We keep hearing from small sensor and power-chip fabs that they send wafers out just to have them thinned, and lose days doing it. I'd like us to build them an automatic wafer backside grinder: cassettes in, thinned wafers out, clean and dry. It's for notched 200 mm wafers, 0.725 mm thick, arriving circuit side up with tape on the circuits. They use standard 25-slot cassettes, 6.35 mm between slots. We need to get down to 150 µm, with thickness across a wafer within 3 µm, at 20 wafers an hour. The operator must be able to swap a cassette while it runs.

Customers already stock 280 mm diamond cup wheels with a 228.6 mm bore, water-fed through the wheel, in a coarse and a fine grade. Plan on 3,200 rpm and up to 250 N of pressing force. The machine gets a bay 2.5 m deep, 2.1 m wide and 2.3 m high, and the floor takes 3.2 tonnes. There's one 208 V three-phase drop at 40 A, plus house air at 6 bar, vacuum at -80 kPa, deionised water, 20 °C cooling water and a 100 mm exhaust. One technician has to be able to reach the wheels and chucks without dismantling the loading side. Opening a door onto the wheels or the robot must stop them by itself, with the wheels at rest within 5 seconds.

Think of a mid-priced machine, about 25 a year. We're a small machine builder, so there's no money for moulds, press dies or any other tooling that serves only one part.

---

**Two wheels, and how many chucks**

The number of chucks depends on time, so I start there. At 20 an hour, a pair of wafers has 360 s. Going from 725 to 150 µm, I assume 535 µm coarse at 5 µm/s and 40 µm fine at 1 µm/s. That is 107 + 40 = 147 s a wafer, or 294 s a pair even if only one wheel ever cuts. The remaining 66 s must cover moves, approach and dwell.

The obvious layout is an indexing table that carries chucks under two fixed wheels. With both wheels busy it needs a third chuck out in the open for loading: a third precision spindle, plus a large table bearing between wafer and machine. The time doesn't call for it. I keep two chucks still, 370 mm apart, and carry both wheels over them on a bridge, also 370 mm apart. The bridge has three stations: coarse on the right chuck, then fine on the right and after it coarse on the left, then fine on the left. At the outer two, one chuck is free for the robot.

Each wheel's tooth circle, 138 mm in radius, passes through the chuck's centre, so the turning wafer is swept from centre to edge. The outer stations are 740 mm apart, which with small margins gives 746 mm of travel. A bridge 694 mm wide then needs a bed of 1,460 mm. The folded way cover reaches 97 mm past the bed's left end, beyond the 1,626 mm cabinet. I bulge the middle side doors by 72 mm rather than widen everything.

**Holding 3 µm**

Bed, bridge, columns and slides are grey iron GJL-300. The bed's main box would weigh about 1,390 kg solid (0.395 x 1.46 x 0.335 m), too much of the floor's allowance, so it is a ribbed shell with 22 mm walls. At 25 a year I have them cast from cut foam, which needs no lasting pattern. In return the seats have to be milled, and I round the main pockets by 20 mm. The bed stands on three isolating mounts inside a welded tube frame, so doors and handler stay out of the path between wheel and wafer.

Wheel and wafer must also be set parallel. Shims are too coarse: 0.01 mm under a column whose seats are 200 mm apart tilts it 0.05 mrad, which is 5 µm over the wafer's 100 mm radius. Instead, each column's rear seat rides on a bronze wedge of 1:50, moved by an M12 x 1 screw. One turn lifts it 0.02 mm, or 0.1 mrad, so a tenth of a turn is 1 µm at the wafer's edge. Two hollow M40 jacks in front level it sideways. Sprung M20 bolts hold the column down while it is adjusted.

Ball-bearing spindles would be cheaper, but their running error prints on the wafer and their grease sits next to the spray. I use air bearings in all four. The chuck's thrust face, 130 mm outside and 66 inside, has 0.0099 m²; a third of 5.5 bar over it gives 1.8 kN, less what the opposed face pushes back, against 250 N. Shafts are hardened 420 stainless, bodies 304, journals bronze. The journal is bored 70.02 mm and pressed with 0.03 mm of interference into the body, which closes it to about 70.00. Round a 69.94 mm shaft that leaves a 0.03 mm film. Seats and faces of a body are ground in one holding, so they are true to each other.

For torque I take the tangential force as a quarter of the pressing force: 250 x 0.25 x 0.138 = 8.6 N m. The 3.7 kW motor gives 8.8 N m and runs to 4,000 rpm.

A 5 mm lead ball screw feeds each slide through a 2:1 belt. A load cell sits between nut and slide, and an air cylinder carries the slide's weight, so the cell mostly sees grinding force. A new wheel parks 8 mm above the chuck. With its 5 mm teeth worn away it must still come down about 13 mm; the slide has 18.

**Wafer and water**

The chuck is a 195.9 mm porous alumina plate bonded in a dense alumina base. It ends about 2 mm inside the wafer's edge, so the rim seals. At -60 kPa it holds with 1.8 kN. The machine's own wheel grinds it flush.

Swarf stays in a welded polypropylene tub with a wall round each grinding chamber. An acetal guard round each wheel travels with the bridge, its lid 2.3 mm above a fresh wafer, less the tape. A seal on the chamber wall inflates across the 4 mm gap to that lid before grinding. Apart from the bought seal, these parts are cut, bent hot over a simple form, milled, and welded or screwed together.

**Loading side**

The robot stands 491 mm from each chuck's centre. Two 140 mm links, each still 25° from straight, and a blade reaching 260 mm give 514 mm. Its 190 mm lift covers the 152.4 mm between first and last slot. The blade turns over, because wafers arrive circuits up and are ground circuits down. After grinding, a station with sponge, rinse and spin cleans them.

Four turrets each turn a cassette out to the operator, with a pane behind it, while the others work.

The columns fill the rear, so wheels and chucks have to be reached from the front. A fixed handler would be in the way. Mine rolls on casters and swings 90° on left-hand hinges after one bolt is undone and the casters' levelling feet are raised. The hinge blocks are reamed in line after welding, since welding would pull them out of line. Frames are sawn tube, and doors 1.5 mm sheet, laser-cut and folded.

Motors, rails, screws, valves, gauges and wheels are bought.

**Building it**

The frame goes into its drip pan and is anchored. The bed is lowered in with chuck spindles and brush lifts already fitted, then come tub, chucks, rails and bridge. Each column is built aside with its slide, spindle and wheel, and set on its wedge and jacks. Gauges, upper cover, rear panel and electrical boxes follow. The handler is built aside and pinned on, and the screen arm comes last.

**Check against the brief**

The changes called for below aren't in the model yet, and it can't be released without them.

- Wafers and cassettes: met in size by the interfaces above; how far a 150 µm wafer sags on the blade and in its slot has to be worked out. Wheels: met in diameter and bore; the hub's six M6 screws on a 250 mm circle and its water passages are still to be checked against the customers' stock. 150 µm is within the feed's travel, even with a worn wheel. The gauge reads wafer and tape together, though, so the buyer must tell us the tape's thickness and how much it varies.
- 3 µm across the wafer: missed in the sideways adjustment, otherwise to be tested. The wedge is fine enough, but the jacks aren't: one degree on their M40 x 1.5 thread lifts 4.2 µm, which over the 156 mm between them makes 2.7 µm over the wafer's radius. One jack of each column must become a wedge like the rear one, for which room in the bridge has to be found. A 0.03 mm air film is also thick; it eases manufacture and costs stiffness and air.
- 20 an hour: to be tested; it rests on my assumed feed rates. Clean and dry: to be tested.
- 3,200 rpm: met, with 4,000. 250 N: to be tested. The motor's 8.8 N m barely covers the 8.6 I assumed, and the force acts off both spindles' axes, so it also tilts their air bearings. How far they give under up to 250 x 0.138 = 34.5 N m, and what thrust the opposed faces leave, must be calculated before release.
- Bay: met in work. 2.23 m deep, about 2.35 with the screen pulled right out, 1.90 wide over the pan and 2.03 high over the beacons. Missed in service: the handler's far corner sweeps 1.58 m from its hinge, and it ends 1.56 m left of the middle, so the aisle in front and on the left must be clear. The electrical boxes also swing about 0.8 m out at the rear, and the side doors open past the bay. Whether all that floor is free for service is a question for the buyer.
- 3.2 tonnes: 2.8 estimated, to be weighed. With the bridge fully left, I estimate the left rear mount close to its 1,000 kg rating, so I'll sum it from the parts' weights; if it is over, that mount must be a larger one.
- 40 A: to be tested. I count 11 + 11 + 6 + 2 + 3 = 33 A, but 11 A at 208 V is only 4.0 kVA for a 3.7 kW wheel motor and its inverter, so both wheels at full load would draw more. The control lets only one cut at a time, as the 294 s a pair allow.
- House services: each has its connection, and air is regulated to 5.5 bar. Flows are to be tested.
- Access by one technician: met by the swinging handler where that floor is clear; the push it takes is to be tested.
- Stopping: missed at the handler's four lower doors, as told below; otherwise to be tested. An open operator or cabinet door cuts the robot's power, and spring-set brakes stop its lift, turn and reach; without them, turn and reach would coast. They make the turn and reach motors 30 mm longer, so the turn motor dips through the robot's base when the lift is down. At full reach I take 0.2 kg m² for the arm and the turn motor's rotor, seen through its gear. At 240° a second, or 4.2 rad/s, 9 N m of braking stops them in 0.2 x 4.2 / 9 = 0.09 s once the brake has closed. Wheel, hub and shaft have about 0.11 kg m², so 9.7 kJ at 4,000 rpm, within the 12 kJ braking resistor. At 13 N m they stop in about 3.5 s, but at the motor's own 8.8 N m they would take 5.2 s, which is too long, or 4.2 s from the planned 3,200 rpm; so motor and inverter must be confirmed for braking at 13, or the speed limited to 3,200 rpm. An air receiver helps keep the bearings afloat meanwhile; whether its 7 l last that long is still to be calculated.
- Cassette swap while running: met in function, missed in safety. With a turret out and its cassette lifted off, one edge of the pane stands about 200 mm inside the window. A hand could pass it, and nothing senses that. Each turret needs a side wall and a roof, turning with it, that shut the way past the pane. Their shape and their clearance from the cassette and the next turret have to be worked out: the turrets' axes stand 363 mm apart and the panes' edges swing at 195 mm, so neighbouring swings already overlap.
- Tooling: missed in two ways. The castings need no lasting moulds and the sheet no dies, and the rinse bowl's wall is welded from four flat strips, as bending it would take a form. But the chambers' walls are bent hot over one. They must be welded from arcs turned from stock pipe, 315 and 280 mm across, and flat strips; how these meet evenly under the seal has to be worked out. And the docking cuff of the rinse bowl's mist hose is moulded to a shape of its own. It must be cut from 4 mm rubber sheet and bonded to the hose. Cross holes are drilled on an indexing head, which saves jigs, and the porous plate is cut from stock porous alumina, as pressing it would take a die. Price: not costed.

Other trade-offs: doors have no guard locks, so one can be opened while a wheel runs down inside its guard. That is a miss: those onto the wheels need locks that release only at standstill. Their places, their wiring and the standstill signal have to be worked out. The bridge motor has a spring-set brake, as the bridge could otherwise coast into its bumpers. About 800 kg at 250 mm/s, with screw and rotor, hold some 50 J. The brake's 2.4 N m are 3 kN at the bridge, which stop it in 17 mm, after 15 mm in the 0.06 s that I allow the brake to close. That makes 32 mm, and the bridge creeps only over its last 28 mm, so the control must slow it before it gets there, over more than 4 mm. Then it should stop short of the bumpers; that is to be tested. The handler's four lower doors have no switches, though the spin station's lift moves behind them, and the robot's turn motor comes out 11 mm under its base there. That is a miss too: each needs a switch that cuts the robot's power and stops the spin station's lift without letting it drop. The valve that holds the lift has to be worked out, and so has the wiring, as the handler's valve terminal has no input left. The aluminium post of the gauge that measures the wafer during grinding, 245 mm tall, grows 5.6 µm per kelvin, so the control zeroes the gauge on the bare chuck before each wafer. That takes a few of the 66 s.

design.py (build123d, millimetres) builds the pieces and their assembly, and ends with product, the parts list, where each made piece names the folder of its shop programs. Part 1 of 11:

FILE: design.py
"""Automatic backside grinder for 200 mm wafers: a grinding cabinet with a wafer handler hinged to its front.

x runs from the rear to the operator (0 at the cabinet's front), y from left to right, z up from the floor.
The assembly lists the pieces in the order in which they are fitted.
"""

from functools import cache, wraps
from itertools import product as crossed
from math import acos, atan2, ceil, copysign, cos, degrees, hypot, pi, radians, sin, sqrt, tan
from typing import NamedTuple

from build123d import *


UP, DOWN, FRONT, BACK, RIGHT, LEFT = (0, 0, 1), (0, 0, -1), (1, 0, 0), (-1, 0, 0), (0, 1, 0), (0, -1, 0)
SIDES, HANDS = (-1, 1), {"left": -1, "right": 1}
PRESS, SHRINK, PLAY = 0.02, 0.1, 0.05  # only the stators are shrunk in
AIR_GAP = 0.03
GROUND_FIT = 0.03  # interference or play of a ground pin
BEARING_FIT = 0.01  # m5, under a ball bearing
STOP_PIN, STOP_PIN_LONG = 6, 20  # ends the range of each hinge that is moved by hand
SKIN, COVER = 1.5, 2  # sheet of doors and hood; of cover, boxes, deck and pan

# Cabinet
HALF, DEPTH, HEIGHT = 813, 935, 1930
SILL, FRAME_TOP, COVER_FOOT = 100, 1238, 1248
POST, OPENING, NOTCH = 72, 516, (787, 1167)  # front posts: depth, half of the gap between them, notch for the guards
RAIL = 40
INSIDE = HALF - RAIL
REAR_POST, POST_WALL = 80, 6
WAIST, TOP_RAIL, REAR_RAIL = (676, 796), 50, (825, 885)
BEARER, FRONT_SILL = 100, (-160, -10, 50)
FEET, FOOT_Y = (-835, -115), INSIDE - BEARER / 2
PAN_REAR, PAN_STEP, PAN_FRONT, PAN_HALF, PAN_NOSE, PAN_RIM = -1230, 38, 158, 950, 777, 45
RECESS, RECESS_TOP, RECESS_BACK = 127, 1770, -150
ROOF, ROOF_HOLE = 1920, (-720, -200, 690)
BEACON_X, BEACON_Y = -120, (-180, -125)

# Doors, hinges and latches
DOOR_DEEP, HANDLER_DOOR_DEEP = 20, 35
PIVOT_IN, PIVOT_DEEP, HINGE_PIN = 12, 7.5, 6  # concealed hinges
HINGE_SPAN = 440  # between the two knuckles on one rod
LATCH, LATCH_CUT, LATCH_PIVOT, PAWL = (35, 79), (26, 70), (0, 22, -6), 75
UPPER_DOOR, MIDDLE_DOOR, LOWER_DOOR = (-88, 1305, 1863), (-75, 799, 1185), (-75, 104, 672)  # front edge, foot, top
DOOR_REAR, BULGE, BULGE_TAPER, BULGE_BEND = -933, 72, 22, 4
UPPER_LATCH, MIDDLE_LATCH, LOWER_LATCH = (298, 1815), 351, (301, 609)  # half pitch, height
STAY_R, STAY_BAR, STAY_ANGLE, STAY_INSET, STAY_BRAKE = 200, (30, 5), 85, 14, (-17.5, -33.5)  # the brake's faces behind the hinge

# Electrical boxes and rear
BOX_FRONT, BOX_REAR, BOX_FOOT, BOX_TOP, BOX_GAP, BOX_FLANGE = -938, -1187, 897, 1862, 3, 70
BOX_Z = (BOX_FOOT + BOX_TOP) / 2
BOX_PIVOT, BOX_PIN_D, BOX_STOP, BOX_LUG = (-950, 803), 10, 70, 15  # the stop pin's radius; thickness of lugs and blocks
DISCONNECT = (-1215, -785, 1600)
CONDUIT = (-1060, -760)
REAR_PLATE = 5  # tapped for the fluid units
FLUID_BOX = (70, 560, 340, 830, 150)  # y, z and depth
HOSE_Z, HOSE_D, HOSE_MOUTH = 400, 110, (-40, 728)
MIST_D, MIST_WALL, MIST_AT, MIST_SADDLE = 50, 3, (-120, -165), (60, 90)  # branches of the exhaust: from a chuck's centre, from the hose's axis
MIST_BORE = MIST_D - 1.5  # the hoses are 3 % under their spigots
DRAIN, DRAIN_D = (-415, -33, 505), 40  # where it leaves the tub, and the height at which it runs to the rear

# Bed and chucks
BED_REAR, BED_FRONT, BED_LEFT, BED_RIGHT = -875, -480, -770, 690
BED_FOOT, BED_TOP, WAY_SEAT, BED_WALL = 560, 895, 925, 22
KEEL, KEEL_REAR = (-20, 100, 245, 345), -700  # front, half width, foot, top
MOUNTS, MOUNT_HIGH = [(-85, 0, 175), (-720, -566, 200), (-720, 566, 200)], 70
CHUCK_X, CHUCK_Y, CHUCK_TOP = -185, 185, 995
BOSS_FOOT, BOSS_PAD, EAR_FOOT, SPINDLE_SEAT, JOURNAL = 625, -65, 770, 150, (70, 100, 70)  # journal: bore, outside, length
WAFER_D, WAFER_T = 200, 0.725  # SEMI wafer 200
POROUS_SEAT, POROUS_D, POROUS_FOOT = WAFER_D - 4, WAFER_D - 4.1, CHUCK_TOP - 8
TUB_FOOT, TUB_FLOOR, TUB_TOP, TUB_REAR, TUB_FRONT, TUB_HALF, TUB_WALL = 800, 815, 988, -478, -32, 750, 10
GUTTER, GUTTER_DEEP, GUTTER_END, DRAIN_FALL = 60, (2, 10), TUB_HALF - TUB_WALL - 5, 20  # deep at its ends and at the drain
APRON = (788, 992, 545, -32)  # foot, top, outer end, seam
CHAMBER_TOP, CHAMBER_R = 982, (147, 128)  # inside, round the wheel and round the chuck
CHAMBER_SEAL = 12  # high as drawn, 4 under the guard's lid; at 1 bar its free stroke is 6, which leaves 2 of squeeze

# Bridge, columns and wheel spindles
WHEEL_D, WHEEL_RIM, WHEEL_BORE, WHEEL_ANGLE = 280, 138, 228.6, 30  # the rim passes through the chuck's centre
WHEEL_OFF = (WHEEL_RIM * cos(radians(WHEEL_ANGLE)), WHEEL_RIM * sin(radians(WHEEL_ANGLE)))
WHEEL_X, WHEEL_FOOT = CHUCK_X - WHEEL_OFF[0], CHUCK_TOP + 8
BRIDGE_Y = 2 * CHUCK_Y - WHEEL_OFF[1]  # the coarse wheel stands over the right chuck
BRIDGE_RANGE, FEED_RANGE = (-4 * CHUCK_Y - 3, 3), (-18, 78)  # a worn wheel needs -12.8, and -15 on a chuck that is trued down
BRIDGE_REAR, BRIDGE_HALF, BRIDGE_FOOT, BRIDGE_TOP = -880, 347, 980, 1088
WAYS, WAY_BLOCKS = (-845, -530), (-270, -80, 80, 270)
X_SCREW, X_SCREW_ENDS, X_MOTOR_Z, X_STOP, NUT_LUG = (-680, 945), (-700, 620), 796, -600, 50
BIG_PULLEY, SMALL_PULLEY, TAKE_UP = 76.4, 38.2, 4  # 48 and 24 teeth of 5 mm; the motors' travel each way
SCREW_END, SCREW_FLAT = 15, 6.5  # the ball screws' driven ends, and the flat for the set screw, from the axis
BELLOWS, BELLOWS_REACH = (-815, -482, 960, 1012), 97  # rear, front, foot, top; beyond the bed's ends
COLUMN_REAR, COLUMN_HALF, COLUMN_WALL = -872, 140, 22
COLUMN_FOOT, COLUMN_FLOOR, COLUMN_TOP, TOWER_REAR, TOWER_TOP = 1092, (1110, 1150), 1512, -740, 1720
SEATS, SEAT_D = [(-805, 0), (-605, -78), (-605, 78)], 70  # the rear one rides on a wedge, the front ones are screw jacks
WEDGE, WEDGE_Z, WEDGE_SLOPE, WEDGE_TRAVEL = (-45, 35, 30), (1038, 1066), 1 / 50, 6  # ends and half width about its seat
TILT_THREAD, JACK_THREAD = (12, 1, -50, -20), (40, 1.5, -26, -4)  # diameter, pitch and ends
Z_WAY, Z_WAY_ENDS, Z_BLOCKS = 115, (1165, 1565), (1225, 1430)
SLIDE_BACK, SLIDE_FOOT, SLIDE_TOP, SLIDE_ARM = -440, 1175, 1480, (1300, 1335)
Z_SCREW_X, Z_MOTOR_X, BALANCE_X = -565, -681, -432
NOSE, NOSE_D = (1092, 1112, 1131, 1150), 200  # feet of the thrust plate, spacer, thrust plate and body
LID, GUARD_COVER, GUARD_REAR, GUARD_BORE = (998, 1010), (1068, 1072), BED_FRONT - WHEEL_X, WHEEL_D + 8
GUARD_HALF, GUARD_FRONT, GUARD_ROOM = 178, 160, (-100, 148, 162)  # inside: rear corners, front and half width
SENSOR_NOSE, DOG_Y, DOG_Z = 8, 72, (1200, 1290)  # the dog on the slide trips the limit sensors
CHAIN_X, CHAIN_Z, CHAIN_R, CHAIN = -804, 1590, 130, (100, 54)

# Probes and brush arms
PROBE_POST, PROBE_D, PROBE_Z = (35, 258), 66, (835, 1080, 1105)
PROBE_TIP, PROBE_LIFT = (80, -35), 15  # from the chuck's centre
PROBE_ARM_ANGLE, PROBE_ARM_END = 32, -70  # turned inward; its end lies along the apron
FINGER_PIVOT = (85, 0, 1124)
BRUSH_POST, BRUSH_ARM, BRUSH_LIFT, BRUSH_CYLINDER, BRUSH_GUIDE = (-85, 452), 270, 80, 97, -47.5
BRUSH_PLATES, BRUSH_SHAFT = (430, 596), 25
BRUSH_ENGAGE = 8  # from the top of the lift down to the working height, where the chuck bends the tufts by 1

# Handler
HANDLER_REAR, HANDLER_FRONT, HANDLER_HALF = 8, 935, 635
DECK, DECK_SKIRT, PLATE_FOOT = 780, 118, 766
LEG, REAR_LEG, LEG_Y, LEG_X, MULLION_X = 40, 80, 553, 853, 585
SIDE_DOOR, SIDE_PANEL, FRONT_SPLIT = (91, 652, 98, 648), (657, 893, 98, 657), 103
SWING, SWING_Z, SWING_PIN, SWING_BLOCK = (45, -672), (205, 655), 25, (46, 58)
DOCK_Y, DOCK_Z = 590, (208, 645)
CASTERS, HANDLER_FLOOR = list(crossed((290, 760), (-480, 480))), 8
ROBOT_X, FACET_R, FACET_ANGLE = 270, 628, 40
FACETS = [FACET_ANGLE * k for k in (-1.5, -0.5, 0.5, 1.5)]
APOTHEM = FACET_R * cos(radians(FACET_ANGLE / 2))
HOOD_TOP, FACET_EAVE, WING_EAVE, WING_SHOULDER = 1230, 1204, 1189, 592
WINDOW, WINDOW_R = (376, 885, 1167), 25
ARCH_X, WING_FRONT, WING_Y, ROOF_REAR = (338.5, 378.5), 335, 239, -118
TURRET_BACK, PLATFORM, PANE = 60, (900, 912), 6  # the axis lies behind the pane
TURRET_SWING = 150  # the actuator's stop: the cassette faces the operator, and the pane ends within its own sector
LINK, LINK_ANGLE, BLADE_REACH, BLADE_Z, LIFT_RANGE, REACH_RANGE = 140, 100, 260, 1011, (-81, 109), (-5, 75)
STATION_X, STATION_Y, BOWL, BOWL_TOP = 190, 453, 135, 965
SPIN_LIFT, LID_LIFT, SCRUB_LIFT, SCRUB_AT = 50, 90, 5, 112
SPIN_TOP, QUILL_D, QUILL_TOP, SPIN_BEARING = 930, 44, 900, (10, 19, 5)

# Screen
ARM_Z, ARM_TUBE, SHOULDER_X, ARM_INNER, ARM_OUTER, ELBOW_ANGLE, SCREEN_ANGLE = 1845, 50, 100, 382, 315, 41, 16
SHROUD_FRONT, SHROUD_KINK, SHROUD_REAR, SHROUD_HALF, SHROUD_TAPER = 197, -140, -322, 225, 15
SHROUD_FOOT, SHROUD_TOP, BROW, BROW_FOOT = 1298, 1730, 1770, 1690
ARM_RANGES = {"shoulder": (-45, 45), "elbow": (-70, 20), "swivel": (-60, 60)}

# Ways of cables and hoses
BOX_DUCT, BOX_DUCTS, BOX_DUCT_X, DIN_Y = (80, 100, 550), (30, -270), 280, -125  # on the mounting plates
BOX_DUCT_SLOTS, DUCT_STARTS = (15, 100, 92), (-311, -239)  # first slot, pitch and width; where the level ducts begin in each box
LOOM_DEEP, LOOM_Y, LOOM_Z, LOOM_PITCH = 88, 600, 240, 50  # where the looms leave the boxes and enter the rear panel
REAR_DUCT_X, RISER_Y, RISER_FOOT, ROOF_DUCT = -865, 731, 780, (-150, 735)
TIE_ROD, TIE_ROD_Y, TIE_ROD_Z, CROSS_ROD, HANDLER_ROD = 10, 380, 135, (-620, SILL + BEARER + 5), (MULLION_X + LEG / 2, 545)

STEEL, SHEET, STAINLESS, IRON = "mild steel S235", "steel DC01", "stainless steel 304", "cast iron GJL-300"
ALUMINIUM, ALUMINIUM_SHEET, BRONZE, ACETAL = "aluminium 6061-T6", "aluminium 5052-H32", "bronze CuSn12", "acetal (POM)"
WHITE, BLACK, GREY, DARK = "#e4e6e2 paint", "black paint", "grey paint", "#2b2c30 plastic"
BRIGHT, SMOKED = "stainless steel", "dark grey clear plastic"


# ---------------------------------------------------------------- features

ADD, CUT, KEEP = Mode.ADD, Mode.SUBTRACT, Mode.INTERSECT
PLANES = {"x": Plane.YZ, "y": Plane.XZ, "z": Plane.XY}  # sketches lie in (y, z), (x, z) and (x, y)
ALONG = {"x": Vector(FRONT), "y": Vector(RIGHT), "z": Vector(UP)}
HERE = Location()
PIECES, TAPPED, THREADS, SOCKETS, MOUTHS = {}, {}, [], {}, {}


def polar(radius, angle, centre=(0, 0)):
    return centre[0] + radius * cos(radians(angle)), centre[1] + radius * sin(radians(angle))


def circle_of(count, radius, z, start=0, centre=(0, 0)):
    return [(*polar(radius, start + 360 * k / count, centre), z) for k in range(count)]


def grid(xs, ys, zs):
    return list(crossed(*(v if isinstance(v, (tuple, list, range)) else [v] for v in (xs, ys, zs))))


def both(half, middle=0):
    return middle - half, middle + half


def at(points):
    return [Pos(*point) for point in points]


def facing(origin, x_dir, z_dir):
    return Plane(origin, x_dir, z_dir).location


def point_of(place, point=(0, 0, 0)):
    return [round(v, 3) for v in (place * Pos(*point)).position]


def way_of(place, way):
    return [round(v, 6) for v in (place * Pos(*way)).position - place.position]


def outline(corners):
    """A face through (u, v) or (u, v, corner radius)."""
    points, ends, edges = [Vector(*c[:2]) for c in corners], [], []
    for k, (corner, point) in enumerate(zip(corners, points)):
        radius = corner[2] if len(corner) > 2 else 0
        back, on = (points[k - 1] - point).normalized(), (points[(k + 1) % len(points)] - point).normalized()
        half = acos(max(-1, back.dot(on))) / 2
        reach = radius / tan(half)
        ends.append((point + back * reach, point + on * reach))
        if radius:
            crown = point + (back + on).normalized() * (radius / sin(half) - radius)
            edges.append(Edge.make_three_point_arc(ends[-1][0], crown, ends[-1][1]))
    gaps = [(ends[k - 1][1], ends[k][0]) for k in range(len(ends))]
    return Face(Wire(edges + [Edge.make_line(a, b) for a, b in gaps if (b - a).length > 1e-6]))


def rectangle(u0, u1, v0, v1, radius=0):
    return [(u0, v0, radius), (u1, v0, radius), (u1, v1, radius), (u0, v1, radius)]


def hull(r0, r1, far, near=(0, 0)):
    """The face inside a belt round two circles."""
    heading = degrees(atan2(far[1] - near[1], far[0] - near[0]))
    spread = degrees(acos((r0 - r1) / hypot(far[0] - near[0], far[1] - near[1])))
    a = [polar(r0, heading + turn, near) for turn in (spread, 180, -spread)]
    b = [polar(r1, heading + turn, far) for turn in (-spread, 0, spread)]
    return Face(Wire([Edge.make_three_point_arc(*a), Edge.make_line(a[2], b[0]),
                      Edge.make_three_point_arc(*b), Edge.make_line(b[2], a[0])]))


def prism(sketch, start, end, axis="z", mode=ADD):
    face = sketch if isinstance(sketch, Face) else outline(sketch)
    face = Pos(ALONG[axis] * start) * PLANES[axis].location * face
    add(Solid.extrude(face, ALONG[axis] * (end - start)), mode=mode)


def block(x0, x1, y0, y1, z0, z1, mode=ADD, radius=0):
    prism(rectangle(x0, x1, y0, y1, radius), z0, z1, mode=mode)


def rod(d, start, end, centres=((0, 0),), axis="z", mode=ADD):
    lie = Pos(ALONG[axis] * min(start, end)) * PLANES[axis].location
    feet = [Plane((lie * Pos(*centre[:2])).position, z_dir=ALONG[axis]) for centre in centres]
    add([Solid.make_cylinder(d / 2, abs(end - start), foot) for foot in feet], mode=mode)


def bore(d, start, end, centres=((0, 0),), axis="z"):
    rod(d, start, end, centres, axis, CUT)


def ring(outside, inside, start, end, centres=((0, 0),), axis="z"):
    rod(outside, start, end, centres, axis)
    bore(inside, start, end, centres, axis)


def turned(profile, place=HERE, mode=ADD):
    """Revolves (diameter, z) corners about z."""
    section = Plane.XZ.location * outline([(d / 2, *rest) for d, *rest in profile])
    add(place * Solid.revolve(section, 360, Axis.Z), mode=mode)


def stepped(foot, *steps, place=HERE, mode=ADD):
    """A shaft or bore from foot upward, by (diameter, top of that step)."""
    feet = [foot, *(top for _, top in steps)]
    sides = [corner for (d, top), low in zip(steps, feet) for corner in ((d, low), (d, top))]
    turned([(0, foot), *sides, (0, feet[-1])], place, mode)


def polygon(flats, sides=6, centre=(0, 0)):
    return [polar(flats / 2 / cos(radians(180 / sides)), 360 * k / sides, centre) for k in range(sides)]


def tube(axis, wide, high, wall, length):
    """Box section from the origin, with the corners of cold-formed tube."""
    prism(rectangle(0, wide, 0, high, 2 * wall), 0, length, axis)
    prism(rectangle(wall, wide - wall, wall, high - wall, wall), 0, length, axis, CUT)


def folded(line, t, start, end, axis):
    """Sheet bent at each corner of the line, with an inside radius of t. The metal lies left of the line."""
    points = [Vector(*p[:2]) for p in line]
    ways = [(b - a).normalized() for a, b in zip(points, points[1:])]
    near, far = [], []
    for corner, point, before, after in zip(line, points, [ways[0], *ways], [*ways, ways[-1]]):
        other = point + Vector(UP).cross(before + after) * (t / (1 + before.dot(after)))
        turn, inside = before.cross(after).Z, corner[2] if len(corner) > 2 else t
        radii = (0, 0) if abs(turn) < 1e-6 else (inside + t, inside) if turn > 0 else (inside, inside + t)
        near.append((point.X, point.Y, radii[0]))
        far.append((other.X, other.Y, radii[1]))
    prism(near + far[::-1], start, end, axis)


def tray(x0, x1, y0, y1, deep, t):
    """Sheet with its face on z = 0 and four flanges folded down, relieved at the corners."""
    bend, gap = 2 * t, t + 0.2
    folded([(x1, -deep), (x1, 0), (x0, 0), (x0, -deep)], t, y0 + bend, y1 - bend, "y")
    folded([(y1, -deep), (y1, 0), (y0, 0), (y0, -deep)], t, x0 + bend, x1 - bend, "x")
    for x, y in ((x0, y0), (x1 - t, y1 - t)):
        block(x, x + t, y0 + gap, y1 - gap, -deep, -bend - t)
        block(x0 + gap, x1 - gap, y, y + t, -deep, -bend - t)


def piped(corners, d, radius, mode=ADD):
    """Round stock bent along (x, z) corners."""
    with BuildLine(Plane.XZ) as path:
        FilletPolyline(*corners, radius=radius)
    for run in path.edges():
        section = Face(Wire.make_circle(d / 2, Plane(run @ 0, RIGHT, run % 0)))
        if run.geom_type == GeomType.LINE:
            add(Solid.extrude(section, run @ 1 - run @ 0), mode=mode)
        else:
            add(Solid.revolve(section, degrees(run.length / radius), Axis(run.arc_center, (run % 0).cross(run % 1))), mode=mode)


def cove(builder, radius, axis=Axis.Z):
    """Rounds the inside corners that run along an axis, as the cutter leaves them."""
    def hollow(edge):
        normals = [face.normal_at(edge @ 0.5) for face in builder.faces() if edge in face.edges()]
        aside = normals[0] - normals[-1]
        return aside.length > 0.05 and builder.part.is_inside(edge @ 0.5 + aside.normalized() * 0.2)

    fillet([edge for edge in builder.edges().filter_by(axis) if hollow(edge)], radius)


def stop_groove(turns, foot, top, radius):
    """The groove in which a 6 mm pin at 180 degrees on the other part ends the joint's range."""
    with BuildSketch(Plane.XY.offset(foot)) as groove:
        with BuildLine(mode=Mode.PRIVATE):
            arc = CenterArc((0, 0), radius, 180 - turns[1], turns[1] - turns[0])
        SlotArc(arc, STOP_PIN + 2 * PLAY)
    extrude(groove.sketch, top - foot, dir=UP, mode=CUT)


def listed(name, shape, entry):
    shape = shape.solid() if len(shape.solids()) == 1 else shape
    shape.label, PIECES[name] = name, entry
    return shape


def piece(entry):
    """Names the piece after its function, builds it once, and enters it in the parts list."""
    def decorate(function):
        folder = function.__name__.removeprefix("make_")
        name = folder.replace("_", " ").capitalize()

        @cache
        @wraps(function)
        def build():
            THREADS.clear()
            MOUTHS.clear()
            shape = function()
            TAPPED[name], SOCKETS[name] = list(THREADS), dict(MOUTHS)
            more = {} if "bought" in entry else {"folder": folder}
            more |= {"threads": list(THREADS)} if THREADS and ("bought" in entry or "threads" in entry) else {}
            return listed(name, shape, {**entry, **more})
        return build
    return decorate


def made(material, finish, **more):
    """threads=True lists the threads of a piece that screws into another made one."""
    return piece({"material": material, "finish": finish, **more})


def bought(name, finish, grams, **more):
    return piece({"bought": name, "finish": finish, "grams": grams, **more})


# ---------------------------------------------------------------- fastenings

SCREW_KINDS = {"Cap screw": "ISO4762", "Button screw": "ISO7380", "Hex bolt": "ISO4017", "Set screw": "ISO4026"}
CAP, BUTTON, HEX, GRUB = SCREW_KINDS
PITCH = {3: 0.5, 4: 0.7, 5: 0.8, 6: 1, 8: 1.25, 10: 1.5, 12: 1.75, 16: 2, 20: 2.5, 24: 3}
CLEARANCE = {3: 3.4, 4: 4.5, 5: 5.5, 6: 6.6, 8: 9, 10: 11, 12: 13.5, 20: 22}
HEADS = {  # diameter (across flats for bolts), height, key
    CAP: {3: (5.5, 3, 2.5), 4: (7, 4, 3), 5: (8.5, 5, 4), 6: (10, 6, 5), 8: (13, 8, 6), 10: (16, 10, 8)},
    BUTTON: {3: (5.7, 1.65, 2), 4: (7.6, 2.2, 2.5), 5: (9.5, 2.75, 3), 6: (10.5, 3.3, 4), 8: (14, 4.4, 5)},
    HEX: {6: (10, 4, 0), 8: (13, 5.3, 0), 10: (16, 6.4, 0), 12: (18, 7.5, 0), 20: (30, 12.5, 0)},
    GRUB: {3: (3, 0, 1.5), 4: (4, 0, 2), 5: (5, 0, 2.5), 6: (6, 0, 3), 8: (8, 0, 4)},
}


class Screws(NamedTuple):
    """A pattern of screws: the seats of their heads, the way they point, what they clamp and how deep they are sunk."""
    kind: str
    d: int
    length: int
    seats: list
    way: tuple
    grip: float
    sunk: float = 0

    def moved(self, *places):
        seats = [tuple((place * Pos(*seat)).position) for place in places for seat in self.seats]
        return self._replace(seats=seats, way=way_of(places[0], self.way))

    def seen_from(self, place):
        return self.moved(place.inverse())


def drill(screws, d, start, end):
    way = Vector(*screws.way)
    add([Solid.make_cylinder(d / 2, end - start, Plane(Vector(*seat) + way * start, z_dir=way)) for seat in screws.seats], mode=CUT)


def clear(*patterns):
    """Clearance holes, with their counterbores."""
    for screws in patterns:
        drill(screws, CLEARANCE[screws.d], 0, screws.grip + 0.5)
        if screws.sunk:
            drill(screws, HEADS[screws.kind][screws.d][0] // 1 + 1, -screws.sunk, 0)


def thread(d, start, end, male=False, pitch=None):
    THREADS.append({"male": male, "d": d, "pitch": pitch or PITCH[d], "from": list(start), "to": list(end)})


def tap(*patterns):
    """Tapped holes, two pitches deeper than the screws reach."""
    for screws in patterns:
        deep, way = screws.length + 2 * PITCH[screws.d], Vector(*screws.way)
        drill(screws, screws.d, screws.grip, deep)
        for seat in screws.seats:
            thread(screws.d, Vector(*seat) + way * screws.grip, Vector(*seat) + way * deep)


def tapped(d, start, end, centres=((0, 0),), axis="z", pitch=None):
    """Tapped holes from start to end, for threads that are part of another piece."""
    bore(d, start, end, centres, axis)
    for centre in centres:
        spot = (PLANES[axis].location * Pos(*centre[:2])).position
        thread(d, spot + ALONG[axis] * start, spot + ALONG[axis] * end, pitch=pitch)


PORTS = {"M5": (5, 0.8, 5), "G1/8": (9.73, 0.907, 8), "G1/4": (13.16, 1.337, 11), "G1/2": (20.96, 1.814, 14)}  # diameter, pitch, depth


def passage(d, start, end):
    run = Vector(*end) - Vector(*start)
    add(Solid.make_cylinder(d / 2, run.length, Plane(start, z_dir=run)), mode=CUT)


def port(size, d, mouth, end):
    """A drilled passage whose mouth is tapped for a hose fitting or a plug. Returns where the passage begins, behind the thread's run-out."""
    major, pitch, deep = PORTS[size]
    way = (Vector(*end) - Vector(*mouth)).normalized()
    floor = Vector(*mouth) + way * deep
    passage(d, mouth, end)
    passage(major, mouth, floor)
    thread(major, mouth, floor, pitch=pitch)
    return floor + way * 3.5


def radial(angle, z, *radii):
    return [(*polar(radius, angle), z) for radius in radii]


@cache
def make_screw(kind, d, length):
    across, high, key = HEADS[kind][d]
    shank = [(0, -length), (0.8 * d, -length), (d, 0.1 * d - length), (d, 0)]
    with BuildPart() as screw:
        if kind == CAP:
            turned([*shank, (across, 0), (across, 0.9 * high), (0.9 * across, high), (0, high)])
        elif kind == BUTTON:
            turned([*shank, (across, 0), (across, 0.2 * high), (0.8 * across, 0.65 * high), (0.45 * across + 0.5, high), (0, high)])
        else:
            turned([*shank, (0, 0)])
        if kind == HEX:
            prism(polygon(across), 0, high)
        else:
            prism(polygon(key), high - (0.6 * high or key), high, mode=CUT)
    return listed(f"{kind} M{d}x{length}", screw.part, {"bought": f"{SCREW_KINDS[kind]} M{d}x{length}"})


@bought("hexagon flange nut M24", "zinc steel", 140)
def make_mount_nut():
    with BuildPart() as nut:
        rod(46, 0, 4)
        prism(polygon(36), 0, 24)
        tapped(24, 0, 24)
    return nut.part


@cache
def make_dowel(d, length):
    with BuildPart() as pin:
        turned([(0, 0), (0.8 * d, 0), (d, 0.1 * d), (d, length - 0.1 * d), (0.8 * d, length), (0, length)])
    return listed(f"Dowel {d}x{length}", pin.part, {"bought": f"ISO2338 {d}x{length}"})


# ---------------------------------------------------------------- sockets, fittings and ducts

class Socket(NamedTuple):
    """Where a cable or hose meets a piece: its kind of end, the mouth, the way out and the way along its row."""
    by: str
    at: tuple
    out: tuple
    row: tuple | None = None
    pitch: float = 0


PLUGS = {  # the socket's width, height (none if round) and length; how far its plug stands out
    "M8": (8, 0, 9, 30), "M12": (12, 0, 11, 40), "M17": (17, 0, 12, 52), "RJ45": (17, 16, 3, 22), "C13": (31, 23, 3, 44),
    "D-sub": (40, 13, 6, 34), "pluggable": (44, 12, 8, 10)}
FERRULE, MAST = 5, 200


def mouth(name, by, spot, out, row=None, pitch=0):
    MOUTHS[name] = Socket(by, tuple(spot), tuple(out), row, pitch)


def plug_socket(name, by, foot, out, row=None):
    wide, high, long, _ = PLUGS[by.split()[0]]
    with Locations(Plane(origin=foot, x_dir=row, z_dir=out)):
        if high:
            block(*both(wide / 2), *both(high / 2), -1, long)
            block(*both(wide / 2 - 1.5), *both(high / 2 - 1.5), long - 3, long, CUT)
        else:
            rod(wide, -3, long)
            bore(wide - 3, long - 3, long)
    mouth(name, by, Vector(foot) + Vector(out) * long, out, row)


def lead(name, d, foot, out, by="lead"):
    """The sleeve through which a unit's cable comes."""
    with Locations(Plane(foot, z_dir=out)):
        rod(d + 2, -2, 3)
    mouth(name, by, Vector(foot) + Vector(out) * 3, out)


def row_of(ways, pitch):
    return [((k - (ways - 1) / 2) * pitch, 0) for k in range(ways)]


def terminals(name, ways, pitch, middle, out, row=FRONT):
    """A row of screw terminals."""
    with Locations(Plane(origin=middle, x_dir=row, z_dir=out)):
        bore(min(0.6 * pitch, 6), -4, 0, row_of(ways, pitch))
    mouth(name, "ferrule", middle, out, row, pitch)


def push_in(name, d, foot, out, ways=1, row=None, long=10):
    """Push-in fittings for hoses of diameter d."""
    with Locations(Plane(origin=foot, x_dir=row, z_dir=out)):
        rod(d + 3, -2, long, row_of(ways, d + 4))
        bore(min(d, 8), 1, long, row_of(ways, d + 4))
    mouth(name, "fitting", Vector(foot) + Vector(out) * long, out, row, (d + 4) * (ways > 1))


@bought("swivel elbow G1/8 for hose 8", BRIGHT, 28)
def make_hose_elbow():
    """Screwed into a port at z = 0; the hose leaves along x."""
    (major, pitch, deep), d, neck, reach = PORTS["G1/8"], 8, 13, 22
    with BuildPart() as elbow:
        rod(major, 1 - deep, 0)
        prism(polygon(13), 0, 5)
        block(*both(5.5), *both(5.5), 5, neck + 5.5, radius=2)
        rod(10, 0, reach, [(0, neck)], "x")
        prism(polygon(d + 5, centre=(0, neck)), reach - 11, reach, "x")
        bore(d - 2.5, -deep, neck + 2)
        bore(d - 3, 0, reach, [(0, neck)], "x")
        thread(major, (0, 0, 0), (0, 0, 1 - deep), male=True, pitch=pitch)
        mouth("hose", "fitting", (reach, 0, neck), FRONT)
    return elbow.part


def elbow_place(angle, z, radius, hose):
    return facing(*radial(angle, z, radius), hose, (*polar(1, angle), 0))


@cache
def make_duct(wide, high, long):
    """Along x from the origin, with its back on z = 0."""
    wall, (first, pitch, slot) = 2, BOX_DUCT_SLOTS if high == BOX_DUCT[1] else (25, 50, 12)
    with BuildPart() as duct:
        block(0, long, *both(wide / 2), 0, high)
        block(0, long, *both(wide / 2 - wall), wall, high - wall, CUT)
        with Locations(*grid(range(first, long, pitch), 0, 0)):
            block(*both(slot / 2), *both(wide / 2), 4 * wall, high - 3 * wall, CUT)
    entry = {"bought": f"slotted wiring duct {wide} x {high} with cover, self-adhesive, cut to {long}", "finish": "grey plastic", "material": "PVC"}
    return listed(f"Duct {wide}x{high}x{long}", duct.part, entry)


@piece({"bought": f"ROD M8x{MAST}"})
def make_hose_mast():
    with BuildPart() as mast:
        rod(8, -MAST, 0)
    return mast.part


def snap_frame(wide, high, sheet, deep):
    """Stands in a cut-out, with its rim on z = 0 and barbs behind the sheet."""
    block(*both(wide / 2 + 5), *both(high / 2 + 5), 0, 6, radius=4)
    block(*both(wide / 2), *both(high / 2), -deep, 0, radius=3)
    for s in SIDES:
        prism([(s * wide / 2, -sheet), (s * (wide / 2 + 0.5), -sheet), (s * wide / 2, -sheet - 4)], *both(high / 4), "y")


def cut_out(place, wide, high):
    with Locations(place):
        block(*both(wide / 2), *both(high / 2), -REAR_PLATE, 1, CUT, radius=3)


ENTRY, FAN, BUSH_HOLE = (100, 56), (125, 125), 22


@bought("split cable entry with clamping inserts 38 and 20, snap-in", "black plastic", 80, material="PA6")
def make_cable_entry():
    with BuildPart() as entry:
        snap_frame(*ENTRY, COVER, 10)
        for s in SIDES:  # a second pair of barbs suits the rear plate
            edge = s * ENTRY[1] / 2
            prism([(edge, -REAR_PLATE), (edge + s * 0.5, -REAR_PLATE), (edge, -REAR_PLATE - 4)], *both(ENTRY[0] / 4), "x")
        for d, x in zip((39, 21), both(LOOM_PITCH / 2)):
            bore(d, -10, 6, [(x, 0)])
    return entry.part


@bought("push-in cable bush 22 x 18", "black plastic", 1.5, material="PA6")
def make_cable_bush():
    with BuildPart() as bush:
        stepped(-POST_WALL, (BUSH_HOLE + PLAY, 0), (BUSH_HOLE + 4, 1.5))
        bore(BUSH_HOLE - 3.5, -POST_WALL, 1.5)
    return bush.part


@bought("split cable gland M20 x 1.5 for two cables", "black plastic", 12, material="PA6")
def make_arm_gland():
    with BuildPart() as gland:
        stepped(-9, (20, 0), (22, 12))
        prism(polygon(24), 0, 5)
        bore(13, -9, 12)
        thread(20, (0, 0, 0), (0, 0, -9), male=True, pitch=1.5)
    return gland.part


# ---------------------------------------------------------------- pan and cabinet frame

TURN = Rot(0, 0, 180)
FLIP = Rot(180, 0, 0)
ANCHORS = [Pos(-POST / 2, -HALF, 0), Pos(-POST / 2, HALF, 0) * TURN]
ANCHOR_SCREWS = Screws(BUTTON, 8, 12, grid(both(16), -6, 122), RIGHT, 6)
DOOR_SENSORS = [*grid(0, both(582), 1188), (0, DOCK_Y - 28, DOCK_Z[1])]  # before the operator doors' flags and the handler's right rear leg
DOCK_STOP = Screws(CAP, 8, 30, [(0, DOCK_Y - 28, DOCK_Z[0])], BACK, 0)  # the handler's leg closes on its head
DOCK_HOLE = 20
DOCK_BOLT = Screws(CAP, 8, 110, [(HANDLER_REAR + 3, DOCK_Y, DOCK_Z[1])], BACK, HANDLER_REAR + 3 + POST, REAR_LEG - 3)  # behind the right bay door
DOOR_SWITCHES = [(600, HALF - 4), (1172, HALF + 2), (1780, HALF - 4)]  # height and reach, from the rear posts
BOX_SWITCH_Z, POST_HOLE_Z, SENSOR_HOLE = 1000, 330, (560, 230)
EARTH_SCREW = Screws(BUTTON, 8, 12, [(-880, -555, SILL + BEARER + 1)], DOWN, 1)
SPACERS = grid((-860, -150), both(HALF - RAIL / 2), FRAME_TOP)
COVER_SCREWS = Screws(BUTTON, 8, 12, [(x, y, COVER_FOOT + 3) for x, y, _ in SPACERS], DOWN, 3, RAIL - 3)
REAR_SCREWS = Screws(BUTTON, 6, 12, grid(-DEPTH - REAR_PLATE, both(INSIDE - REAR_POST / 2), (250, 850)), FRONT, REAR_PLATE)


def side_rails(z):
    return at(grid(-DEPTH, (-HALF, INSIDE), z))


@made(STAINLESS, BRIGHT)
def make_floor_pan():
    t, bend = COVER, 2 * COVER
    with BuildPart() as pan:
        folded([(-PAN_HALF, PAN_RIM), (-PAN_HALF, 0), (PAN_HALF, 0), (PAN_HALF, PAN_RIM)], t, PAN_REAR + bend, PAN_STEP - bend, "x")
        folded([(PAN_REAR, PAN_RIM), (PAN_REAR, 0), (0, 0)], t, *both(PAN_HALF - bend), "y")
        folded([(0, 0), (PAN_FRONT, 0), (PAN_FRONT, PAN_RIM)], t, *both(PAN_NOSE - t), "y")
        for side in SIDES:
            folded([(0, 0), (PAN_STEP, 0), (PAN_STEP, PAN_RIM)], t, side * PAN_NOSE, side * (PAN_HALF - bend), "y")
        clear(FLOOR_BOLT.moved(*ANCHORS))
    return pan.part


@made(STAINLESS, BRIGHT)
def make_pan_cheek():
    with BuildPart() as cheek:
        block(-2 * COVER, PAN_FRONT - PAN_STEP, 0, COVER, 0, PAN_RIM)
    return cheek.part


@made(STAINLESS, BRIGHT)
def make_anchor_bracket():
    with BuildPart() as bracket:
        folded([(-72, COVER), (0, COVER, 12), (0, 145)], 6, *both(POST / 2), "x")
        clear(ANCHOR_SCREWS, FLOOR_BOLT)
    return bracket.part


FLOOR_BOLT = Screws(HEX, 12, COVER + 6, [(0, -36, COVER + 6)], DOWN, COVER + 6)  # through bracket and pan


@bought("stainless floor stud M12, with nut and washer", BRIGHT, 45)
def make_floor_anchor():
    """What stands out of the slab, which holds the stud. Its nut clamps bracket and pan to the floor."""
    with BuildPart() as anchor:
        stepped(-FLOOR_BOLT.length, (FLOOR_BOLT.d, 0), (24, 2.5), (FLOOR_BOLT.d, 17))
        prism(polygon(18), 2.5, 13)
    return anchor.part


@bought("levelling foot 150, M24", "zinc steel", 3200)
def make_levelling_foot():
    with BuildPart() as foot:
        turned([(0, 0), (150, 0), (150, 24, 6), (60, 36), (24, 36), (24, 120), (0, 120)])
        prism(polygon(36), 36, 56)
        thread(24, (0, 0, 56), (0, 0, 120), male=True)
    return foot.part


@made(STEEL, WHITE)
def make_foot_plate():
    with BuildPart() as plate:
        block(*both(40), *both(40), -25, 0, radius=5)
        tapped(24, -25, 0)
    return plate.part


def guard_notch(side):
    return rectangle(side * (OPENING - 20), side * (TUB_HALF + 10), *NOTCH, 8)


def front_post(side):
    wall, wide = POST_WALL, HALF - OPENING
    low = OPENING if side > 0 else -HALF
    with BuildPart() as post:
        with Locations((-POST, low, SILL)):
            tube("z", POST, wide, wall, FRAME_TOP - SILL)
        prism(guard_notch(side), -POST, -wall, "x", CUT)
        tap(ANCHOR_SCREWS.moved(ANCHORS[side > 0]))
        bore(10, -wall, 0, [(side * 775, 118), (side * 736, 118)], "x")
        tapped(12, 0, -wall, [spot[1:] for spot in DOOR_SENSORS if spot[1] * side > 0], "x", 1)
        bore(BUSH_HOLE, -POST, wall - POST, [(side * SENSOR_HOLE[0], SENSOR_HOLE[1])], "x")
        if side > 0:
            bore(DOCK_HOLE, -wall, 0, [(DOCK_Y, z) for z in DOCK_Z], "x")
            bore(CLEARANCE[DOCK_BOLT.d], -POST, wall - POST, [(DOCK_Y, DOCK_Z[1])], "x")
            tapped(DOCK_STOP.d, 0, -wall, [DOCK_STOP.seats[0][1:]], "x")
    return post.part


@made(STEEL, WHITE)
def make_left_post():
    return front_post(-1)


@made(STEEL, WHITE)
def make_right_post():
    return front_post(1)


@bought("proximity safety switch M12 with screw-terminal plug, senses steel, two dry contacts 24 V 0.5 A", "nickel", 25)
def make_door_sensor():
    with BuildPart() as sensor:
        rod(12, -36, 6, axis="x")
        prism(polygon(17), 0, 4, "x")
        thread(12, (0, 0, 0), (-36, 0, 0), male=True, pitch=1)
        lead("lead", 4, (-36, 0, 0), BACK, "screw")
    return sensor.part


def safety_switch(long):
    with BuildPart() as switch:
        rod(12, -long, 0)
        thread(12, (0, 0, 0), (0, 0, -long), male=True, pitch=1)
        lead("lead", 4, (0, 0, -long), DOWN)
    return switch.part


@bought("proximity door switch M12 x 60, senses steel, two dry contacts 24 V 2 A", "nickel", 30)
def make_door_switch():
    return safety_switch(60)


@bought("proximity door switch M12 x 18, senses steel, two dry contacts 24 V 0.5 A", "nickel", 12)
def make_box_switch():
    return safety_switch(18)


def switch_holes(*heights):
    """In both side walls, so that the post suits either side."""
    for outside, inside in ((0, 4), (REAR_POST, REAR_POST - 4)):
        tapped(12, outside, inside, [(RAIL / 2, z) for z in heights], "y", 1)


def tie_rod(long):
    with BuildPart() as bar:
        rod(TIE_ROD, 0, long, axis="y")
    return bar.part


@made(STEEL, WHITE)
def make_side_tie_rod():
    return tie_rod(FRONT_SILL[0] + DEPTH - BEARER)


@made(STEEL, WHITE)
def make_cross_tie_rod():
    return tie_rod(2 * LEG_Y)


def sawn(axis, wide, high, wall, length):
    with BuildPart() as member:
        tube(axis, wide, high, wall, length)
    return member.part


@made(STEEL, WHITE)
def make_rear_post():
    with BuildPart() as post:
        tube("z", RAIL, REAR_POST, 4, FRAME_TOP - SILL)
        tap(REAR_SCREWS.seen_from(Pos(-DEPTH, -INSIDE, SILL)))
        switch_holes(*(z - SILL for z, _ in DOOR_SWITCHES[:2]))
        tapped(12, 0, 4, [(REAR_POST / 2, BOX_SWITCH_Z - SILL)], "x", 1)
        bore(BUSH_HOLE, 0, REAR_POST, [(RAIL / 2, POST_HOLE_Z - SILL)], "y")
    return post.part


@made(STEEL, WHITE)
def make_side_sill():
    with BuildPart() as sill:
        tube("x", BEARER, BEARER, 6, DEPTH - RAIL - POST)
        bore(25, 0, BEARER, [(x + DEPTH - RAIL, BEARER / 2) for x in FEET])
    return sill.part


@made(STEEL, WHITE)
def make_bed_bearer():
    with BuildPart() as bearer:
        tube("x", BEARER, BEARER, 6, DEPTH - BEARER - POST)
        tap(MOUNT_SCREWS.moved(Pos(MOUNTS[1][0] + DEPTH - BEARER, BEARER / 2, BEARER) * Rot(0, 0, 90)))
        tap(RECEIVER_SCREWS.moved(RECEIVER).seen_from(Pos(BEARER - DEPTH, OPENING, SILL)))
    return bearer.part


@made(STEEL, WHITE)
def make_rear_sill():
    with BuildPart() as sill:
        tube("y", BEARER, BEARER, 6, 2 * (INSIDE - BEARER))
        tap(EARTH_SCREW.seen_from(Pos(-DEPTH, BEARER - INSIDE, SILL)))
    return sill.part


@made(STEEL, WHITE)
def make_front_sill():
    rear, front, high = FRONT_SILL
    with BuildPart() as sill:
        tube("y", front - rear, high, 5, 2 * OPENING)
        tap(JUNCTION_SCREWS.moved(*JUNCTIONS).seen_from(Pos(rear, -OPENING, SILL)))
        tap(COUPLER_SCREWS.moved(COUPLER).seen_from(Pos(rear, -OPENING, SILL)))
    return sill.part


@made(STEEL, WHITE)
def make_mount_pad():
    with BuildPart() as pad:
        block(*both(55), *both(100), -25, 0, radius=5)
        tap(MOUNT_SCREWS)
    return pad.part


@made(STEEL, WHITE)
def make_waist_rail():
    return sawn("x", RAIL, WAIST[1] - WAIST[0], 3, DEPTH - POST)


@made(STEEL, WHITE)
def make_top_rail():
    return sawn("x", RAIL, TOP_RAIL, 3, DEPTH - POST)


@made(STEEL, WHITE)
def make_rear_rail():
    return sawn("y", RAIL, REAR_RAIL[1] - REAR_RAIL[0], 3, 2 * (INSIDE - REAR_POST))


MOUNT_SCREWS = Screws(HEX, 12, 30, grid(0, both(65), 6), DOWN, 6)
MOUNT_PLACES = [Pos(*point) * Rot(0, 0, 90 * bool(point[1])) for point in MOUNTS]
JUNCTIONS = at(grid(-75, both(245), SILL + FRONT_SILL[2]))
JUNCTION_SCREWS = Screws(BUTTON, 5, 10, grid(-64, both(35), 2), DOWN, 2)
RECEIVER, RECEIVER_SCREWS = Pos(-340, OPENING + BEARER / 2, SILL + BEARER), Screws(BUTTON, 8, 12, grid(both(212), 0, 4), DOWN, 4)

COUPLER, COUPLER_SCREWS = Pos(FRONT_SILL[0], -440, SILL + FRONT_SILL[2]), Screws(BUTTON, 5, 10, grid(22, both(35), 3), DOWN, 3)
COUPLER_X, COUPLER_HOSES = (-130, -100), {"air": 8, "vacuum": 8, "rinse": 8, "drain": 12}
COUPLER_CABLES = {"computer": "M17 3", "robot": "M17 4", "bus": "RJ45"}
SILL_MOUNT = Pos(-50, -400, SILL + FRONT_SILL[2]) * Rot(0, 0, 90)


@bought("isolating machine mount 100, M24, 1000 kg", "zinc steel", 2400)
def make_bed_mount():
    with BuildPart() as mount:
        block(*both(42), *both(80), 0, 6, radius=20)
        stepped(6, (96, 48), (60, MOUNT_HIGH), (24, MOUNT_HIGH + 44))
        clear(MOUNT_SCREWS)
        thread(24, (0, 0, MOUNT_HIGH), (0, 0, MOUNT_HIGH + 44), male=True)
    return mount.part


@bought("motor junction box 110 x 110 x 55 with two conduit elbows", GREY, 700)
def make_junction_box():
    with BuildPart() as box:
        prism([(-55, 0), (55, 0), (55, 55, 4), (-55, 55, 4)], *both(55), "y")
        rod(6, 55, 57, grid((-38, 20), both(40), 0))  # the cover's screws
        block(-73, -55, *both(45), 0, 2)
        rod(24, *both(72), [(25, 28)], "y")
        rod(28, -25, 38, grid(both(72), 28, 0), "x")
        for y in both(72):
            prism(polygon(30, centre=(y, 28)), -20, -4, "x")
        clear(JUNCTION_SCREWS)
        for hand, side in HANDS.items():
            lead(hand, 9, (-25, side * 72, 28), BACK, "screw")
    return box.part


@bought("air receiver 7 l, 10 bar", "#33508c paint", 4200)
def make_air_receiver():
    """Keeps the bearings afloat while the spindles are braked."""
    with BuildPart() as tank:
        block(*both(225), *both(30), 0, 4, radius=6)
        for x in both(120):
            block(*both(3, x), *both(30), 4, 30)
        for less, mode in ((0, ADD), (2.5, CUT)):
            half, d = 200 - less, 160 - 2 * less
            turned([(0, -half), (d, -half, 50), (d, half, 50), (0, half)], Pos(0, 25, 95) * Plane.YZ.location, mode)
        push_in("air", 10, (-200, 25, 95), BACK)
        bore(6, -202, -195, [(25, 95)], "x")
        clear(RECEIVER_SCREWS)
    return tank.part


@bought("bulkhead coupler for two mains cables, a data cable and four hoses", "aluminium", 650)
def make_handler_coupler():
    """The handler's loom is parted here for shipping."""
    with BuildPart() as coupler:
        block(COUPLER_X[0], 32, *both(48), 0, 3, radius=3)
        block(*COUPLER_X, *both(52), 3, 115)
        for x, out, side in zip(COUPLER_X, (BACK, FRONT), ("in", "out")):
            for (name, d), (y, _) in zip(COUPLER_HOSES.items(), row_of(4, 22)):
                push_in(f"{name} {side}", d, (x, y, 55), out)
            for (name, by), (y, _) in zip(COUPLER_CABLES.items(), row_of(3, 32)):
                plug_socket(f"{name} {side}", by, (x, y, 95), out, RIGHT)
        clear(COUPLER_SCREWS)
    return coupler.part


@bought("adhesive cable tie mount 28 x 28", "white plastic", 2, material="PA6")
def make_tie_mount():
    with BuildPart() as mount:
        block(*both(14), *both(14), 0, 2, radius=2)
        block(*both(6), *both(6), 2, 5.5)
        block(*both(6), *both(2.5), 2, 4, CUT)
    return mount.part


# ---------------------------------------------------------------- upper cover

CHEEK_Y, RECESS_HIGH = OPENING + COVER - RECESS, RECESS_TOP - COVER_FOOT
RECESS_MIDDLE = Pos(0, 0, (RECESS_TOP + COVER_FOOT) / 2)
RECESS_SCREWS = Screws(BUTTON, 4, 12, grid(RECESS_BACK + 9, COVER - CHEEK_Y, both(200)), LEFT, COVER)
ARM_PLATE = 12
ARM_SCREWS = Screws(CAP, 8, 30, grid(ARM_PLATE, both(33), both(26, ARM_Z)), BACK, ARM_PLATE + COVER)
BEACONS = at(grid(BEACON_X, BEACON_Y, ROOF + COVER))
ROOF_DUCTS = [facing((-760, ROOF_DUCT[1], ROOF), FRONT, DOWN), facing((ROOF_DUCT[0], 650, ROOF), LEFT, DOWN)]


@made(SHEET, WHITE)
def make_front_cover():
    bend = 2 * COVER
    with BuildPart() as cover:
        folded([(-POST, -HALF), (0, -HALF), (0, HALF), (-POST, HALF)], COVER, COVER_FOOT, HEIGHT - bend, "z")
        folded([(0, RECESS_TOP), (0, HEIGHT), (-POST, HEIGHT)], COVER, *both(HALF - bend), "y")
        for side in SIDES:
            block(-POST, -bend - COVER, side * HALF, side * (HALF - COVER), RECESS_TOP, HEIGHT)
        block(-POST, -bend - COVER, *both(HALF - COVER - 0.2), HEIGHT - COVER, HEIGHT)
        block(-COVER, 0, *both(OPENING), COVER_FOOT, RECESS_TOP, CUT)
        clear(ARM_SCREWS)
        bore(24, -COVER, 0, [(0, ARM_Z)], "x")
    return cover.part


@made(SHEET, WHITE)
def make_recess_cheek():
    with BuildPart() as cheek:
        folded([(-COVER, -OPENING), (-RECESS, -CHEEK_Y), (RECESS_BACK, -CHEEK_Y)], COVER, *both(RECESS_HIGH / 2), "z")
        tap(RECESS_SCREWS)
    return cheek.part


@made(SHEET, WHITE)
def make_recess_soffit():
    with BuildPart() as soffit:
        block(RECESS_BACK, -COVER, *both(OPENING + 4), 0, COVER)
    return soffit.part


@made(SHEET, WHITE)
def make_recess_panel():
    line = [(RECESS_BACK, -CHEEK_Y), (-RECESS, -CHEEK_Y), (-RECESS, CHEEK_Y), (RECESS_BACK, CHEEK_Y)]
    with BuildPart() as panel:
        folded(line, COVER, -RECESS_HIGH / 2, RECESS_HIGH / 2 - 3, "z")
        clear(RECESS_SCREWS, RECESS_SCREWS.moved(FLIP))
    return panel.part


@made(STEEL, WHITE)
def make_cover_stile():
    return sawn("z", 60, RAIL, 3, HEIGHT - COVER - COVER_FOOT)


@made(STEEL, WHITE)
def make_cover_beam():
    with BuildPart() as beam:
        tube("y", 60, RAIL, 3, 2 * (INSIDE - COVER))
    return beam.part


@made(STEEL, WHITE)
def make_cover_post():
    with BuildPart() as post:
        tube("z", RAIL, REAR_POST, 4, HEIGHT - COVER_FOOT)
        switch_holes(DOOR_SWITCHES[2][0] - COVER_FOOT)
    return post.part


@made(STEEL, WHITE)
def make_cover_foot_rail():
    with BuildPart() as rail:
        tube("x", RAIL, RAIL, 3, DEPTH - POST)
        clear(COVER_SCREWS.seen_from(side_rails(COVER_FOOT)[0]))
    return rail.part


@made(STEEL, WHITE)
def make_cover_spacer():
    """A weld nut: four carry the upper cover, and a fifth, behind the right post, takes the dock bolt."""
    with BuildPart() as spacer:
        rod(24, 0, COVER_FOOT - FRAME_TOP)
        tapped(COVER_SCREWS.d, COVER_FOOT - FRAME_TOP, 0)
    return spacer.part


@made(SHEET, WHITE)
def make_door_seat():
    """Backs the groove over and in front of the upper door."""
    top, foot, wide = HEIGHT - TOP_RAIL, COVER_FOOT + RAIL + 50, 25
    with BuildPart() as seat:
        prism([(-DEPTH, top), (-POST, top), (-POST, foot), (-POST - wide, foot), (-POST - wide, top - wide, 5), (-DEPTH, top - wide)], 0, 3, "y")
    return seat.part


@made(SHEET, WHITE)
def make_roof():
    rear, front, half = ROOF_HOLE
    with BuildPart() as roof:
        block(RAIL - DEPTH, -POST, *both(INSIDE), ROOF, ROOF + COVER)
        block(rear, front, *both(half), ROOF, ROOF + COVER, CUT, radius=10)
        tapped(12, ROOF + COVER, ROOF, grid(BEACON_X, BEACON_Y, 0), pitch=1)
    return roof.part


@made(STEEL, WHITE)
def make_arm_backing():
    with BuildPart() as plate:
        block(-12, -COVER, *both(80), RECESS_TOP + COVER, ROOF)
        tap(ARM_SCREWS)
        tapped(20, -12, -COVER, [(0, ARM_Z)], "x", 1.5)
    return plate.part


def beacon(d, high):
    with BuildPart() as lamp:
        turned([(0, 0), (d + 4, 0), (d + 4, 22), (d, 22), (d, high, 5), (0, high)])
        rod(12, -5, 0)
        thread(12, (0, 0, 0), (0, 0, -5), male=True, pitch=1)
        lead("lead", 4, (0, 0, -5), DOWN, "screw")
    return lamp.part


@bought("beacon 24 V 3 W, amber", "#b07d12 plastic", 140)
def make_amber_beacon():
    return beacon(48, 106)


@bought("beacon 24 V 3 W, green", "#4f8a86 plastic", 120)
def make_green_beacon():
    return beacon(48, 94)


# ---------------------------------------------------------------- doors

class Door(NamedTuple):
    """A door's place has x along its hinged edge, y across its face and z outward."""
    name: str
    place: Location
    length: float
    width: float
    latches: list
    on: str = "frame"
    pivot: float = PIVOT_DEEP


def side_doors(name, sizes, latches, pivot=PIVOT_DEEP):
    front, foot, top = sizes
    middle = (front + DOOR_REAR) / 2
    places = {"left": facing((middle, -HALF, foot), FRONT, LEFT), "right": facing((middle, HALF, foot), BACK, RIGHT)}
    return [Door(f"{side} {name}", place, front - DOOR_REAR, top - foot, latches, pivot=pivot) for side, place in places.items()]


def upright_door(name, hinge, outward, across, heights, width, latch, on, pawl=UP):
    """latch: how far from the hinged edge, and how high."""
    place = facing((*hinge, sum(heights) / 2), Vector(across).cross(Vector(outward)), outward)
    spot = Vector(*hinge, latch[1]) + Vector(across) * latch[0]
    latch_place = place.inverse() * facing(spot, Vector(pawl).cross(Vector(outward)), outward)
    return Door(name, place, heights[1] - heights[0], width, [latch_place], on)


SLOPE_Y = MIDDLE_DOOR[2] - MIDDLE_DOOR[1] - BULGE / 2
UPPER_DOORS = side_doors("upper door", UPPER_DOOR, at(grid(both(UPPER_LATCH[0]), UPPER_LATCH[1] - UPPER_DOOR[1], 0)))
MIDDLE_DOORS = side_doors("middle door", MIDDLE_DOOR, [Pos(x, SLOPE_Y, BULGE / 2) * Rot(-45, 0, 0) for x in both(MIDDLE_LATCH)], 0)
LOWER_DOORS = side_doors("lower door", LOWER_DOOR, at(grid(both(LOWER_LATCH[0]), LOWER_LATCH[1] - LOWER_DOOR[1], 0)))
DOOR_Y, DOOR_X = HANDLER_HALF - COVER, HANDLER_FRONT - COVER
BAY_DOORS = [upright_door(f"{hand} bay door", (SIDE_DOOR[1], s * DOOR_Y), (0, s, 0), BACK, SIDE_DOOR[2:],
                          SIDE_DOOR[1] - SIDE_DOOR[0], (533, sum(SIDE_DOOR[2:]) / 2 - s * 157), "handler") for hand, s in HANDS.items()]
